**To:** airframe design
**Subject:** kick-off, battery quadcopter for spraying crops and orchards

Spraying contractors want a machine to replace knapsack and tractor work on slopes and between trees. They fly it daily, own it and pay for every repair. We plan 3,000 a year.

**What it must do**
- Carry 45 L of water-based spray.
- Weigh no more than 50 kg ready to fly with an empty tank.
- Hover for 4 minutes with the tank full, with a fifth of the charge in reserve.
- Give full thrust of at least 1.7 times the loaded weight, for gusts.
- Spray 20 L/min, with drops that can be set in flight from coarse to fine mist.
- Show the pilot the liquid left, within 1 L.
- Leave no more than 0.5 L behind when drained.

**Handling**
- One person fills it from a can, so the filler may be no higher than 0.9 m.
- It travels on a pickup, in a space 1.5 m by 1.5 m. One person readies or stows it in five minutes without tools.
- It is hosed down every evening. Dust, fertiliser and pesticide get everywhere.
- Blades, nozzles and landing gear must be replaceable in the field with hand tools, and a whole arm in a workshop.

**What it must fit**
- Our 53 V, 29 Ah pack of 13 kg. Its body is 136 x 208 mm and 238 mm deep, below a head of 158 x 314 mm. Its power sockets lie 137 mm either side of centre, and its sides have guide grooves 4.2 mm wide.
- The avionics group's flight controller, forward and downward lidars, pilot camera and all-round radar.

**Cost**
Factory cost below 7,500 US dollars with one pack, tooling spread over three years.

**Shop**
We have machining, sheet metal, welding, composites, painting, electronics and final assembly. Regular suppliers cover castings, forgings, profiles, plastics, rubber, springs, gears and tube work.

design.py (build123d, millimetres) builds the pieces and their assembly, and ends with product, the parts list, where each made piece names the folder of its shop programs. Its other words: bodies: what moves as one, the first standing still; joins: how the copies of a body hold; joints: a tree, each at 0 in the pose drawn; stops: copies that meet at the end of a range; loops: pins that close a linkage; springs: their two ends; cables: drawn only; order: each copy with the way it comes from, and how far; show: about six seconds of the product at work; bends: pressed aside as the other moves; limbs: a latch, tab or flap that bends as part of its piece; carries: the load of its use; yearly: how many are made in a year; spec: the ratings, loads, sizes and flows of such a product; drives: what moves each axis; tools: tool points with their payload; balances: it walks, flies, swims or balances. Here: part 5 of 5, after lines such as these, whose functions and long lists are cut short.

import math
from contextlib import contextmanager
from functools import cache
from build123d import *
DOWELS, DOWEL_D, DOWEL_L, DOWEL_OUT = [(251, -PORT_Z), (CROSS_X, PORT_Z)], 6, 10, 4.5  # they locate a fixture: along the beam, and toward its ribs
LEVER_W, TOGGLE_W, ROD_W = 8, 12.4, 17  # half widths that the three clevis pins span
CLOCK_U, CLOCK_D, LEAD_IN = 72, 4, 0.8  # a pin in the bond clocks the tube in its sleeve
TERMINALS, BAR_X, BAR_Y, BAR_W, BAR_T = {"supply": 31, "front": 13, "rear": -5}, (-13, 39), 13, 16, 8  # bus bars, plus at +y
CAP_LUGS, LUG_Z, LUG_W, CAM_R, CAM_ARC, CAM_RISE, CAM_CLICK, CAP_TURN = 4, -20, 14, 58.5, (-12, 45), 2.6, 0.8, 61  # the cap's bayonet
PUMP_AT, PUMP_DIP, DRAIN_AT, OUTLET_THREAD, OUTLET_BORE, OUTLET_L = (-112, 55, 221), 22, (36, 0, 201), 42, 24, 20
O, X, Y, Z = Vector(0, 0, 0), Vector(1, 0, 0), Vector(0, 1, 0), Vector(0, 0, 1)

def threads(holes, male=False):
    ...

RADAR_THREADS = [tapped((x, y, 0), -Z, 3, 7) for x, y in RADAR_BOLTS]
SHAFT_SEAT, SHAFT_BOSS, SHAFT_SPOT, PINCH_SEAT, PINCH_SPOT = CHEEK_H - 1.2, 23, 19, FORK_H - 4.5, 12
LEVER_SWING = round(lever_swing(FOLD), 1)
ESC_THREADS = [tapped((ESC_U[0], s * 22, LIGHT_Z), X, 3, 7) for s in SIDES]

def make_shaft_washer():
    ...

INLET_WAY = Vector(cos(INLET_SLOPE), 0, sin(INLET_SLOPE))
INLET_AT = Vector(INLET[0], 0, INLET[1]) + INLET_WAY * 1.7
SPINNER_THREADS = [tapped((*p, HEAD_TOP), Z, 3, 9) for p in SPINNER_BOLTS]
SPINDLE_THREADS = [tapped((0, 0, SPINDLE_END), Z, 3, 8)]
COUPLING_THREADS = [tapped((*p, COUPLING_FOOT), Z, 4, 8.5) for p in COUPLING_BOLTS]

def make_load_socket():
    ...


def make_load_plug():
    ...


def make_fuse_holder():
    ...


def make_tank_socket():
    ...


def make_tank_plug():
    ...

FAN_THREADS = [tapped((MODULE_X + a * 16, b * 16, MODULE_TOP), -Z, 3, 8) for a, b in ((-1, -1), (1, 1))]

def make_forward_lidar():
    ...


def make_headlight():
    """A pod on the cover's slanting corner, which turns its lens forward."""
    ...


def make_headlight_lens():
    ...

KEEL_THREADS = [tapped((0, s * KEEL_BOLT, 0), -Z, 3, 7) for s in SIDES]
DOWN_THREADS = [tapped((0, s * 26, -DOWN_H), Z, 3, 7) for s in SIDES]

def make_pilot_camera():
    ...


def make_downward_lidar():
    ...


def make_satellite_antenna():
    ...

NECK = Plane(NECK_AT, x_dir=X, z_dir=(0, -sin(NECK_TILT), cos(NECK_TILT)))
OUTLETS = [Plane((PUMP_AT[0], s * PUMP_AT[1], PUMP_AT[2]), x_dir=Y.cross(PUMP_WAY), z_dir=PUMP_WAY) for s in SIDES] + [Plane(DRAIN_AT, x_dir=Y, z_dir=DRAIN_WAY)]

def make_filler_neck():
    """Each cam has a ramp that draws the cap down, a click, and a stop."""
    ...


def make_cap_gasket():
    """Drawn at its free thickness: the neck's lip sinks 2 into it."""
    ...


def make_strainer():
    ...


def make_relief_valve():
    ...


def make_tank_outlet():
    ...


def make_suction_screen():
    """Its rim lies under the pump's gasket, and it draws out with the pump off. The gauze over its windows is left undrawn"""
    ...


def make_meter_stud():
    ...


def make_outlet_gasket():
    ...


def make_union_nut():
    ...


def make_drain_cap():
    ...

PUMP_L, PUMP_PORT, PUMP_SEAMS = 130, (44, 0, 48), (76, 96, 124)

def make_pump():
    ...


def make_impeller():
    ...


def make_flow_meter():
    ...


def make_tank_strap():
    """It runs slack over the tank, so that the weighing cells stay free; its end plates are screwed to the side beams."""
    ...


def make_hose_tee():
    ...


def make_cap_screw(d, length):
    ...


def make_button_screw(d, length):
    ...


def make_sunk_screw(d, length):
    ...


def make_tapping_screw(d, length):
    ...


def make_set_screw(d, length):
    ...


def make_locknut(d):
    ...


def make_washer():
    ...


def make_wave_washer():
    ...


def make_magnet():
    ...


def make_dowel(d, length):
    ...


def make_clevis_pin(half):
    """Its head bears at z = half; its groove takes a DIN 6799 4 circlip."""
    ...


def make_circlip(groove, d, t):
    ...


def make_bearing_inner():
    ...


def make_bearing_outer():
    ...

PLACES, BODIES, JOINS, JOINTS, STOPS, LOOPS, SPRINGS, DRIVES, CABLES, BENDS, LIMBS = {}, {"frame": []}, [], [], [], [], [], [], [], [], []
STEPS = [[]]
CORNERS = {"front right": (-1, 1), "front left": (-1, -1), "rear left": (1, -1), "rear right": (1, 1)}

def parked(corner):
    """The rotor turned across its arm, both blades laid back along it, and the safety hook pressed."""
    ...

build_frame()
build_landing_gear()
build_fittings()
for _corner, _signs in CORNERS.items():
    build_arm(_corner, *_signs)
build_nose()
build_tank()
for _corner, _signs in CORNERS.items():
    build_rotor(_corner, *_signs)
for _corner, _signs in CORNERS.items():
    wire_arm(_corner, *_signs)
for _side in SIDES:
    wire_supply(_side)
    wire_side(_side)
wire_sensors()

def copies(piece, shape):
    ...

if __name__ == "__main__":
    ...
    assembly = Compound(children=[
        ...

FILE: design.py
        *copies("Fuse holder", make_fuse_holder()),  # Fuse holder
        *copies("Load socket", make_load_socket()),  # Load socket
        *copies("Load plug", make_load_plug()),  # Load plug
        *copies("Tank socket", make_tank_socket()),  # Tank socket
        *copies("Tank plug", make_tank_plug()),  # Tank plug
        *copies("Forward lidar", make_forward_lidar()),  # Forward lidar
        *copies("Downward lidar", make_downward_lidar()),  # Downward lidar
        *copies("Pilot camera", make_pilot_camera()),  # Pilot camera
        *copies("Headlight", make_headlight()),  # Headlight
        *copies("Headlight lens", make_headlight_lens()),  # Headlight lens
        *copies("Satellite antenna", make_satellite_antenna()),  # Satellite antenna
        *copies("Filler neck", make_filler_neck()),  # Filler neck
        *copies("Tank outlet", make_tank_outlet()),  # Tank outlet
        *copies("Meter stud", make_meter_stud()),  # Meter stud
        *copies("Shaft washer", make_shaft_washer()),  # Shaft washer
        *copies("Strainer", make_strainer()),  # Strainer
        *copies("Suction screen", make_suction_screen()),  # Suction screen
        *copies("Cap gasket", make_cap_gasket()),  # Cap gasket
        *copies("Relief valve", make_relief_valve()),  # Relief valve
        *copies("Outlet gasket", make_outlet_gasket()),  # Outlet gasket
        *copies("Pump", make_pump()),  # Pump
        *copies("Impeller", make_impeller()),  # Impeller
        *copies("Union nut", make_union_nut()),  # Union nut
        *copies("Drain cap", make_drain_cap()),  # Drain cap
        *copies("Hose tee", make_hose_tee()),  # Hose tee
        *copies("Flow meter", make_flow_meter()),  # Flow meter
        *copies("Tank strap", make_tank_strap()),  # Tank strap
        *copies("Screw M3x8", make_cap_screw(3, 8)),  # Screw M3x8
        *copies("Screw M3x10", make_cap_screw(3, 10)),  # Screw M3x10
        *copies("Screw M3x16", make_cap_screw(3, 16)),  # Screw M3x16
        *copies("Screw M3x45", make_cap_screw(3, 45)),  # Screw M3x45
        *copies("Screw M4x10", make_cap_screw(4, 10)),  # Screw M4x10
        *copies("Screw M4x12", make_cap_screw(4, 12)),  # Screw M4x12
        *copies("Screw M4x16", make_cap_screw(4, 16)),  # Screw M4x16
        *copies("Screw M4x30", make_cap_screw(4, 30)),  # Screw M4x30
        *copies("Screw M4x35", make_cap_screw(4, 35)),  # Screw M4x35
        *copies("Screw M4x40", make_cap_screw(4, 40)),  # Screw M4x40
        *copies("Screw M5x16", make_cap_screw(5, 16)),  # Screw M5x16
        *copies("Screw M5x55", make_cap_screw(5, 55)),  # Screw M5x55
        *copies("Screw M5x65", make_cap_screw(5, 65)),  # Screw M5x65
        *copies("Screw M6x14", make_cap_screw(6, 14)),  # Screw M6x14
        *copies("Screw M6x20", make_cap_screw(6, 20)),  # Screw M6x20
        *copies("Screw M6x35", make_cap_screw(6, 35)),  # Screw M6x35
        *copies("Screw M6x55", make_cap_screw(6, 55)),  # Screw M6x55
        *copies("Button screw M3x8", make_button_screw(3, 8)),  # Button screw M3x8
        *copies("Button screw M8x16", make_button_screw(8, 16)),  # Button screw M8x16
        *copies("Button screw M8x35", make_button_screw(8, 35)),  # Button screw M8x35
        *copies("Tapping screw 2.9x9.5", make_tapping_screw(2.9, 9.5)),  # Tapping screw 2.9x9.5
        *copies("Tapping screw 2.9x13", make_tapping_screw(2.9, 13)),  # Tapping screw 2.9x13
        *copies("Tapping screw 3.5x13", make_tapping_screw(3.5, 13)),  # Tapping screw 3.5x13
        *copies("Sunk screw M4x10", make_sunk_screw(4, 10)),  # Sunk screw M4x10
        *copies("Set screw M3x5", make_set_screw(3, 5)),  # Set screw M3x5
        *copies("Set screw M6x16", make_set_screw(6, 16)),  # Set screw M6x16
        *copies("Locknut M4", make_locknut(4)),  # Locknut M4
        *copies("Locknut M5", make_locknut(5)),  # Locknut M5
        *copies("Locknut M6", make_locknut(6)),  # Locknut M6
        *copies("Lever pin", make_clevis_pin(LEVER_W)),  # Lever pin
        *copies("Toggle pin", make_clevis_pin(TOGGLE_W)),  # Toggle pin
        *copies("Rod pin", make_clevis_pin(ROD_W)),  # Rod pin
        *copies("Dowel 4x6", make_dowel(CLOCK_D, 6)),  # Dowel 4x6
        *copies("Dowel 6x10", make_dowel(DOWEL_D, DOWEL_L)),  # Dowel 6x10
        *copies("Washer M6", make_washer()),  # Washer M6
        *copies("Wave washer", make_wave_washer()),  # Wave washer
        *copies("Lock magnet", make_magnet()),  # Lock magnet
        *copies("Circlip", make_circlip(3.2, 7, 0.6)),  # Circlip
        *copies("Pin circlip", make_circlip(4, 9, 0.7)),  # Pin circlip
        *copies("Bearing inner ring", make_bearing_inner()),  # Bearing inner ring
        *copies("Bearing outer ring", make_bearing_outer()),  # Bearing outer ring
    ])


def made(folder, material, finish, **more):
    return {"folder": folder, "material": material, "finish": finish} | more


def bought(name, finish, grams, **more):
    return {"bought": name, "finish": finish, "grams": grams} | more


def standard(name, finish="stainless steel", material="stainless steel 304"):
    return {"bought": name, "material": material, "finish": finish}


def thread(d, pitch, z0, z1, male=True):
    return {"male": male, "d": d, "pitch": pitch, "from": (0, 0, z0), "to": (0, 0, z1)}


def running(turns):
    """Rotors in their two hands, with the pumps and the nozzle discs."""
    move = {f"{corner} rotor": -sx * sy * 360 * turns for corner, (sx, sy) in CORNERS.items()}
    return move | {name: 720 * turns for name in ["left impeller", "right impeller", *[f"{corner} disc" for corner in CORNERS]]}


LEFT_ARMS = ("front left", "rear left")  # the arms are folded by hand, one side at a time


def parking(share):
    return {joint: share * angle for corner in LEFT_ARMS for joint, angle in parked(corner).items()}


def unlocking(angle):
    return {f"{corner} lever": angle for corner in LEFT_ARMS}


product = {
    "name": "Agricultural spraying quadcopter",
    "yearly": 3000,
    "pieces": {
        "Left beam": made("left_beam", "aluminium 6061-T6", "black anodised"),
        "Right beam": made("right_beam", "aluminium 6061-T6", "black anodised"),
        "Front beam": made("front_beam", "aluminium 6061-T6", "black anodised"),
        "Rear beam": made("rear_beam", "aluminium 6061-T6", "black anodised"),
        "Left fixture": made("left_fixture", "aluminium 7075-T6", "black anodised"),
        "Right fixture": made("right_fixture", "aluminium 7075-T6", "black anodised"),
        "Parking clamp": made("parking_clamp", "PA6-GF30", "black plastic"),
        "Clamp liner": made("clamp_liner", "rubber EPDM", "black rubber"),
        "Cell sleeve": made("cell_sleeve", "rubber EPDM", "black rubber"),
        "Battery guide": made("battery_guide", "PA6-GF30", "black plastic"),
        "Skid": made("skid", "aluminium 6061-T6", "black paint"),
        "Skid seat A": made("skid_seat_a", "aluminium A380", "black paint"),
        "Skid seat B": made("skid_seat_b", "aluminium A380", "black paint"),
        "Front rod": made("front_rod", "aluminium 6061-T6", "black paint"),
        "Rear rod": made("rear_rod", "aluminium 6061-T6", "black paint"),
        "Rod seat": made("rod_seat", "aluminium A380", "black paint"),
        "Radar bracket": made("radar_bracket", "PA6-GF30", "black plastic"),
        "Root sleeve": made("root_sleeve", "aluminium A380", "black paint"),
        "Hinge shaft": made("hinge_shaft", "stainless steel 420", "stainless steel", threads=[thread(6, 1, -SHAFT_SEAT - 10.7, -SHAFT_SEAT - 1)]),
        "Lock lever": made("lock_lever", "aluminium A380", "black paint"),
        "Lever grip": made("lever_grip", "rubber EPDM", "black rubber"),
        "Lock rod": made("lock_rod", "aluminium A380", "black paint"),
        "Safety hook": made("safety_hook", "PA6-GF30", "black plastic"),
        "Hook pin": made("hook_pin", "stainless steel 304", "stainless steel"),
        "Catch band": made("catch_band", "PA6-GF30", "black plastic"),
        "Motor base": made("motor_base", "aluminium A380", "black paint"),
        "Base cap": made("base_cap", "aluminium A380", "black paint"),
        "Upper shell": made("upper_shell", "PC-ABS", "#3d6fdc plastic"),
        "Lower shell": made("lower_shell", "PC-ABS", "#3d6fdc plastic"),
        "Bumper": made("bumper", "rubber EPDM", "black rubber"),
        "Stator hub": made("stator_hub", "aluminium 6061-T6", "black anodised"),
        "Motor bell": made("motor_bell", "aluminium A380", "black paint"),
        "Motor shaft": made("motor_shaft", "stainless steel 303", "stainless steel"),
        "Bearing spacer": made("bearing_spacer", "aluminium 6061-T6", "aluminium"),
        "Lower holder": made("lower_holder", "aluminium 7075-T6", "black anodised"),
        "Upper holder": made("upper_holder", "aluminium 7075-T6", "black anodised"),
        "Holder post": made("holder_post", "aluminium 6061-T6", "black anodised"),
        "Blade bush": made("blade_bush", "stainless steel 303", "stainless steel"),
        "Root insert": made("root_insert", "aluminium 6061-T6", "black anodised"),
        "Anticlockwise blade": made("blade_ccw", "PPS-GF40", "#26272a plastic"),
        "Clockwise blade": made("blade_cw", "PPS-GF40", "#26272a plastic"),
        "Nozzle bracket": made("nozzle_bracket", "PA6-GF30", "black plastic"),
        "Nozzle tube": made("nozzle_tube", "aluminium 6061-T6", "#3d6fdc paint"),
        "Nozzle head": made("nozzle_head", "aluminium 6061-T6", "black anodised"),
        "Toothed ring": made("toothed_ring", "PA6-GF30", "black plastic"),
        "Spray disc": made("spray_disc", "acetal (POM)", "black plastic"),
        "Nose cover": made("nose_cover", "PC-ABS", "#3d6fdc plastic"),
        "Chin cover": made("chin_cover", "PC-ABS", "#383b48 plastic"),
        "Left cheek": made("left_cheek", "PC-ABS", "#383b48 plastic"),
        "Right cheek": made("right_cheek", "PC-ABS", "#383b48 plastic"),
        "Lidar cover": made("lidar_cover", "PC-ABS", "black plastic"),
        "Front bracket": made("front_bracket", "PA6-GF30", "black plastic"),
        "Distribution board": made("distribution_board", "FR4", "green"),
        "Left antenna post": made("left_post", "PA6-GF30", "#2c2d30 plastic"),
        "Right antenna post": made("right_post", "PA6-GF30", "#2c2d30 plastic"),
        "Rear cover": made("rear_cover", "PC-ABS", "#3d6fdc plastic"),
        "Tank": made("tank", "HDPE", "#e4e5e7 plastic"),
        "Tank cap": made("tank_cap", "PP", "#b9bfc4 plastic"),
        "Crush sleeve": made("crush_sleeve", "aluminium 7075-T6", "aluminium"),
        "Nozzle rail": made("nozzle_rail", "PA6-GF30", "black plastic"),
        "Tube insert": made("tube_insert", "aluminium 6061-T6", "aluminium"),
        "Keyed guide": made("keyed_guide", "PA6-GF30", "black plastic"),
        "Bus bar": made("bus_bar", "copper", "tin"),
        "Board tray": made("board_tray", "PA6-GF30 V0", "black plastic"),
        "Cable duct": made("cable_duct", "PA6", "black plastic"),
        "Arm tube": bought("carbon fibre tube 50 x 2 x 720, cut and drilled", "#2a2b2d plastic", 335, material="carbon fibre"),
        "Hinge bush": bought("flanged plain bearing 12 x 14 x 13, stainless with PTFE lining", "stainless steel", 6, material="stainless steel 316"),
        "Grommet": bought("rubber grommet for a 25 mm hole in 2 mm, EPDM", "black rubber", 0.7, material="rubber EPDM"),
        "Small grommet": bought("rubber grommet for a 9 mm hole in 5 mm, EPDM", "black rubber", 0.3, material="rubber EPDM"),
        "Slot grommet": bought("oblong rubber grommet for a 29 x 13 slot in 10 mm, EPDM", "black rubber", 1.1, material="rubber EPDM"),
        "Sleeve grommet": bought("rubber grommet for a 42 mm hole in 3 mm, EPDM", "black rubber", 2, material="rubber EPDM"),
        "Loop clamp": bought("stand-off loop clamp 27 x 13, nylon", "black plastic", 2, material="PA6"),
        "Lock sensor": bought("sealed Hall switch 5 V", "black plastic", 1),
        "Spindle seal": bought("shaft seal 6 x 16 x 5, FKM", "black rubber", 1, material="rubber FKM"),
        "Hook spring": bought("torsion spring 0.7 x 8.4, stainless, 4.5 turns, legs 45 degrees further open when free", "stainless steel", 0.3, material="stainless spring steel 301", flexible=True),
        "Stator": bought("frameless outrunner motor 130 x 28, 60 rpm/V, 53 V 4000 W", "copper", 1050),
        "Magnet ring": bought("frameless outrunner motor 130 x 28, 60 rpm/V, 53 V 4000 W", "black paint", 520),
        "Speed controller": bought("sensorless speed controller 53 V 200 A, IP67", "#2c2d30 paint", 380, threads=threads(ESC_THREADS)),
        "Navigation light": bought("LED navigation light 12 V 3 W", "#4a4b4e plastic", 14),
        "Friction washer": bought("nylon friction washer 16 x 37 x 1", "black plastic", 1, material="PA6"),
        "Nozzle motor": bought("brushless nozzle motor with driver 53 V 260 W, 20000 rpm", "aluminium", 170, threads=threads(SPINNER_THREADS)),
        "Nozzle spindle": bought("brushless nozzle motor with driver 53 V 260 W, 20000 rpm", "stainless steel", 60, threads=threads(SPINDLE_THREADS)),
        "Water inlet": bought("hose elbow M8x1, 8 mm barb", "black plastic", 6, threads=[{"male": True, "d": 8, "pitch": 1, "from": tuple(INLET_AT - INLET_WAY * 8), "to": tuple(INLET_AT)}]),
        "Solenoid valve": bought("solenoid valve 53 V 5 W, 7 mm bore, with elbow and self-sealing blind-mate plug of 4 poles", "black plastic", 76),
        "Hose coupling": bought("self-sealing blind-mate socket for 7 mm hose, with 4 sealed poles of 8 A", "black plastic", 14, threads=threads(COUPLING_THREADS)),
        "Rod antenna": bought("rod antenna 2.4 GHz with self-tapping stud", "black plastic", 18, threads=[thread(4, -1.4, -6, 0)]),
        "Weighing cell": bought("bending-beam load cell 50 kg with overload stop", "#55565a paint", 60),
        "Contact block": bought("floating blade connector 400 A, 800 A for 10 s, with guide pins", "black plastic", 140),
        "Battery case": bought("lithium battery 14S 53 V 29 Ah 25C with protection board, thermistor and power button", "#26272a plastic", 11800),
        "Battery head": bought("lithium battery 14S 53 V 29 Ah 25C with protection board, thermistor and power button", "#a9aaa8 plastic", 1200),
        "Backup battery": bought("sealed lithium backup battery 11 V 2 Ah with protection board and thermistor", "black plastic", 170),
        "Radar": bought("360 degree imaging radar 12 V 10 W", "#2c2d30 plastic", 320, threads=threads(RADAR_THREADS)),
        "Flight module": bought("sealed flight controller with damped inertial sensors, radio links and 12 V converter, 53 V 25 W", "dark grey paint", 420, threads=threads(FAN_THREADS)),
        "Cooling fan": bought("fan 40 x 10, 12 V 1 W", "black plastic", 15),
        "Potting": bought("polyurethane potting resin", "black plastic", 100),
        "Power socket": bought("sealed single-pole connector 200 A, 400 A for 10 s, with M6 stud and swivelling plug, keyed for plus", "black plastic", 11, threads=[thread(6, 1, 1 - BAR_T, 0)]),
        "Power plug": bought("sealed single-pole connector 200 A, 400 A for 10 s, with M6 stud and swivelling plug, keyed for plus", "red plastic", 9),
        "Minus socket": bought("sealed single-pole connector 200 A, 400 A for 10 s, with M6 stud and swivelling plug, keyed for minus", "black plastic", 11, threads=[thread(6, 1, 1 - BAR_T, 0)]),
        "Minus plug": bought("sealed single-pole connector 200 A, 400 A for 10 s, with M6 stud and swivelling plug, keyed for minus", "black plastic", 9),
        "Fuse holder": bought("sealed upright board fuse holder 10 A with screw cap, for potting, with ceramic 5 x 20 fuse for 150 V DC", "black plastic", 5),
        "Load socket": bought("sealed keyed 8-pole board header 8 A, 3 mm pitch, with moulded-in pins for potting", "black plastic", 5),
        "Load plug": bought("sealed keyed 8-pole latching plug 8 A, 3 mm pitch", "black plastic", 4, material="PA6"),
        "Tank socket": bought("sealed keyed 12-pole connector 10 A, snap-in for a 14 mm hole", "black plastic", 8),
        "Tank plug": bought("sealed keyed 12-pole connector 10 A, snap-in for a 14 mm hole", "black plastic", 10),
        "Forward lidar": bought("solid-state lidar 12 V 10 W", "#1d1e21 plastic", 520),
        "Downward lidar": bought("ranging lidar 12 V 3 W", "black plastic", 110, threads=threads(KEEL_THREADS + DOWN_THREADS)),
        "Pilot camera": bought("pilot camera on tilt mount 12 V 3 W", "black plastic", 90, threads=threads(KEEL_THREADS)),
        "Headlight": bought("LED headlight 12 V 5 W", "#383b48 plastic", 18),
        "Headlight lens": bought("LED headlight 12 V 5 W", "white plastic", 3),
        "Satellite antenna": bought("helical RTK antenna on base plate", "#2c2d30 plastic", 70),
        "Filler neck": bought("spin-weld bayonet filler neck 110 with four cams, HDPE", "#e4e5e7 plastic", 84, material="HDPE"),
        "Tank outlet": bought("spin-weld tank fitting M42x2, HDPE", "#e4e5e7 plastic", 18, material="HDPE", threads=[thread(OUTLET_THREAD, 2, OUTLET_L, 7)]),
        "Meter stud": bought("spin-weld screw boss 16 x 12 with 27 mm foot, HDPE", "#e4e5e7 plastic", 4, material="HDPE"),
        "Shaft washer": bought("heavy washer DIN 7349 8.4 x 21 x 4", "stainless steel", 9),
        "Strainer": bought("slotted filler strainer basket 95, stainless", "stainless steel", 45),
        "Suction screen": bought("suction screen 22 x 70 with 28 mm rim, 50 mesh stainless gauze", "stainless steel", 9, material="stainless steel 316"),
        "Cap gasket": bought("cap gasket 88 x 107 x 7, closed-cell EPDM foam", "black rubber", 4, material="foam"),
        "Relief valve": bought("tank vent valve, snap-in for a 12 mm hole", "#b9bfc4 plastic", 3),
        "Outlet gasket": bought("flat gasket 25 x 39 x 2, FKM", "black rubber", 2, material="rubber FKM"),
        "Pump": bought("brushless motor pump with magnetic drive, driver and union nut 53 V 150 W, 12 L/min", "black plastic", 380),
        "Impeller": bought("brushless motor pump with magnetic drive, driver and union nut 53 V 150 W, 12 L/min", "black plastic", 50),
        "Union nut": bought("brushless motor pump with magnetic drive, driver and union nut 53 V 150 W, 12 L/min", "black plastic", 22, threads=[thread(OUTLET_THREAD, 2, 7, OUTLET_L, False)]),
        "Drain cap": bought("drain cap M42x2", "black plastic", 25, threads=[thread(OUTLET_THREAD, 2, 7, OUTLET_L, False)]),
        "Hose tee": bought("self-sealing quick-release tee, 17 mm socket to two barbs for 7 mm hose", "black plastic", 10),
        "Flow meter": bought("two-channel ultrasonic flow meter 12 V 1 W", "#3a3b3e plastic", 140),
        "Tank strap": bought("polyester strap 20 mm with cam buckle, sewn stop and two end plates for M4 screws, 1 kN", "black plastic", 60),
        "Screw M3x8": standard("ISO4762 M3x8", "blackened steel"),
        "Screw M3x10": standard("ISO4762 M3x10", "blackened steel"),
        "Screw M3x16": standard("ISO4762 M3x16"),
        "Screw M3x45": standard("ISO4762 M3x45", "blackened steel"),
        "Screw M4x10": standard("ISO4762 M4x10", "blackened steel"),
        "Screw M4x12": standard("ISO4762 M4x12", "blackened steel"),
        "Screw M4x16": standard("ISO4762 M4x16"),
        "Screw M4x30": standard("ISO4762 M4x30"),
        "Screw M4x35": standard("ISO4762 M4x35"),
        "Screw M4x40": standard("ISO4762 M4x40"),
        "Screw M5x16": standard("ISO4762 M5x16", "blackened steel", material="alloy steel 42CrMo4"),
        "Screw M5x55": standard("ISO4762 M5x55", "blackened steel"),
        "Screw M5x65": standard("ISO4762 M5x65"),
        "Screw M6x14": standard("ISO4762 M6x14", "blackened steel", material="alloy steel 42CrMo4"),
        "Screw M6x20": standard("ISO4762 M6x20", "blackened steel", material="alloy steel 42CrMo4"),
        "Screw M6x35": standard("ISO4762 M6x35", "blackened steel", material="alloy steel 42CrMo4"),
        "Screw M6x55": standard("ISO4762 M6x55", "blackened steel", material="alloy steel 42CrMo4"),
        "Button screw M3x8": standard("ISO7380 M3x8", "blackened steel"),
        "Button screw M8x16": standard("ISO7380 M8x16"),
        "Button screw M8x35": standard("ISO7380 M8x35", "blackened steel"),
        "Tapping screw 2.9x9.5": standard("TAPPING 2.9x9.5", "blackened steel"),
        "Tapping screw 2.9x13": standard("TAPPING 2.9x13"),
        "Tapping screw 3.5x13": standard("TAPPING 3.5x13"),
        "Sunk screw M4x10": standard("ISO10642 M4x10"),
        "Set screw M3x5": standard("ISO4026 M3x5", "blackened steel"),
        "Set screw M6x16": standard("ISO4026 M6x16", "blackened steel", material="alloy steel 42CrMo4"),
        "Locknut M4": standard("ISO10511 M4"),
        "Locknut M5": standard("ISO7040 M5"),
        "Locknut M6": standard("ISO7040 M6"),
        "Lever pin": bought("clevis pin with head and circlip groove 6 x 18.5", "stainless steel", 5, material="stainless steel 303"),
        "Toggle pin": bought("clevis pin with head and circlip groove 6 x 27.5", "stainless steel", 7, material="stainless steel 303"),
        "Rod pin": bought("clevis pin with head and circlip groove 6 x 36.5", "stainless steel", 9, material="stainless steel 303"),
        "Dowel 4x6": standard("ISO2338 4x6"),
        "Dowel 6x10": standard("ISO2338 6x10"),
        "Washer M6": bought("large washer ISO 7093 6.4 x 18 x 1.6", "stainless steel", 2.8, material="stainless steel 304"),
        "Wave washer": bought("wave spring washer 17 x 30, three waves of 0.5 strip, 2.2 free, 200 N at 1.6", "stainless steel", 2, material="stainless spring steel 301"),
        "Lock magnet": standard("MAGNET 6x3", material="neodymium"),
        "Pin circlip": standard("DIN6799 4", material="stainless spring steel 301"),
        "Circlip": standard("DIN6799 3.2", material="stainless spring steel 301"),
        "Bearing inner ring": standard("BEARING 6003", material="bearing steel 100Cr6"),  # ordered as 6003-2RS, with a seal on each side
        "Bearing outer ring": standard("BEARING 6003", material="bearing steel 100Cr6"),
    },
    "bodies": BODIES,
    "joins": JOINS,
    "joints": sorted(JOINTS, key=lambda j: ["frame", "arm", "nozzle", "rotor", "lever"].index(j["on"].split()[-1])),
    "stops": STOPS,
    "loops": LOOPS,
    "springs": SPRINGS,
    "bends": BENDS,
    "limbs": LIMBS,
    "drives": DRIVES,
    # 53 V, 270 A in loaded hover, 385 A at the motors' rated power, 680 A for seconds at full speed: battery (725 A; own protection board, thermistor and button), keyed blade contacts (400 A, 800 A peak),
    #   a pair of 35 mm2 silicone leads in each side beam, and two potted power modules, whose 16 x 8 bus bars and plugs (200 A, 400 A peak) carry half each. From each module:
    #   two speed controllers (89 A rated and 163 A peak from the rail, 10 mm2 silicone pairs through the hinges), each with three phases to its stator, 12 V to its navigation light and 5 V to its lock sensor;
    #   each behind its own fuse on the board, two nozzle motors (5 A, fuse 6.3 A; each driver switches its valve), one pump (3 A, fuse 4 A) and the flight module (1 A, fuse 2 A, fed from both boards).
    # 12 V, 5 A: the flight module's converter, held up by the backup battery, for lidars, radar, camera, headlights, fan, weighing cells and flow meter.
    # Commands: a CAN lead runs from the flight module to each speed controller, and on from there to its nozzle's coupling; two more leads reach the pumps and the meter through the tank's plug.
    # The motors have no brakes or encoders; the sticks stop them, and the battery's button cuts the rail.
    # A nozzle's self-sealing coupling parts as it slides off; the tank's plug and its two self-sealing tees are pulled before it lifts out; the small signal plugs and hose clips are left undrawn
    "cables": CABLES,
    "order": STEPS[0],
    "tools": [{"on": "Tank-1", "at": (-80, 0, 480), "payload_kg": 45}],
    "balances": True,
    "carries": [{"on": ["Tank-1"], "newtons": 440}],
    "show": [{"move": parking(1), "seconds": 0.8}, {"move": unlocking(LEVER_SWING * 0.6), "seconds": 1}, {"move": unlocking(0), "seconds": 1}, {"move": parking(0), "seconds": 0.8},
             {"move": running(4), "seconds": 3, "steady": True}],
    "spec": {"grams": 50000, "volts": 53,
             "flows": [{"of": "water", "bar": 0.05, "in": tuple(NECK.from_local_coords((0, 0, LUG_Z))), "out": tuple(outlet.from_local_coords(Vector(PUMP_PORT) - X * 8))} for outlet in OUTLETS[:2]]},
}
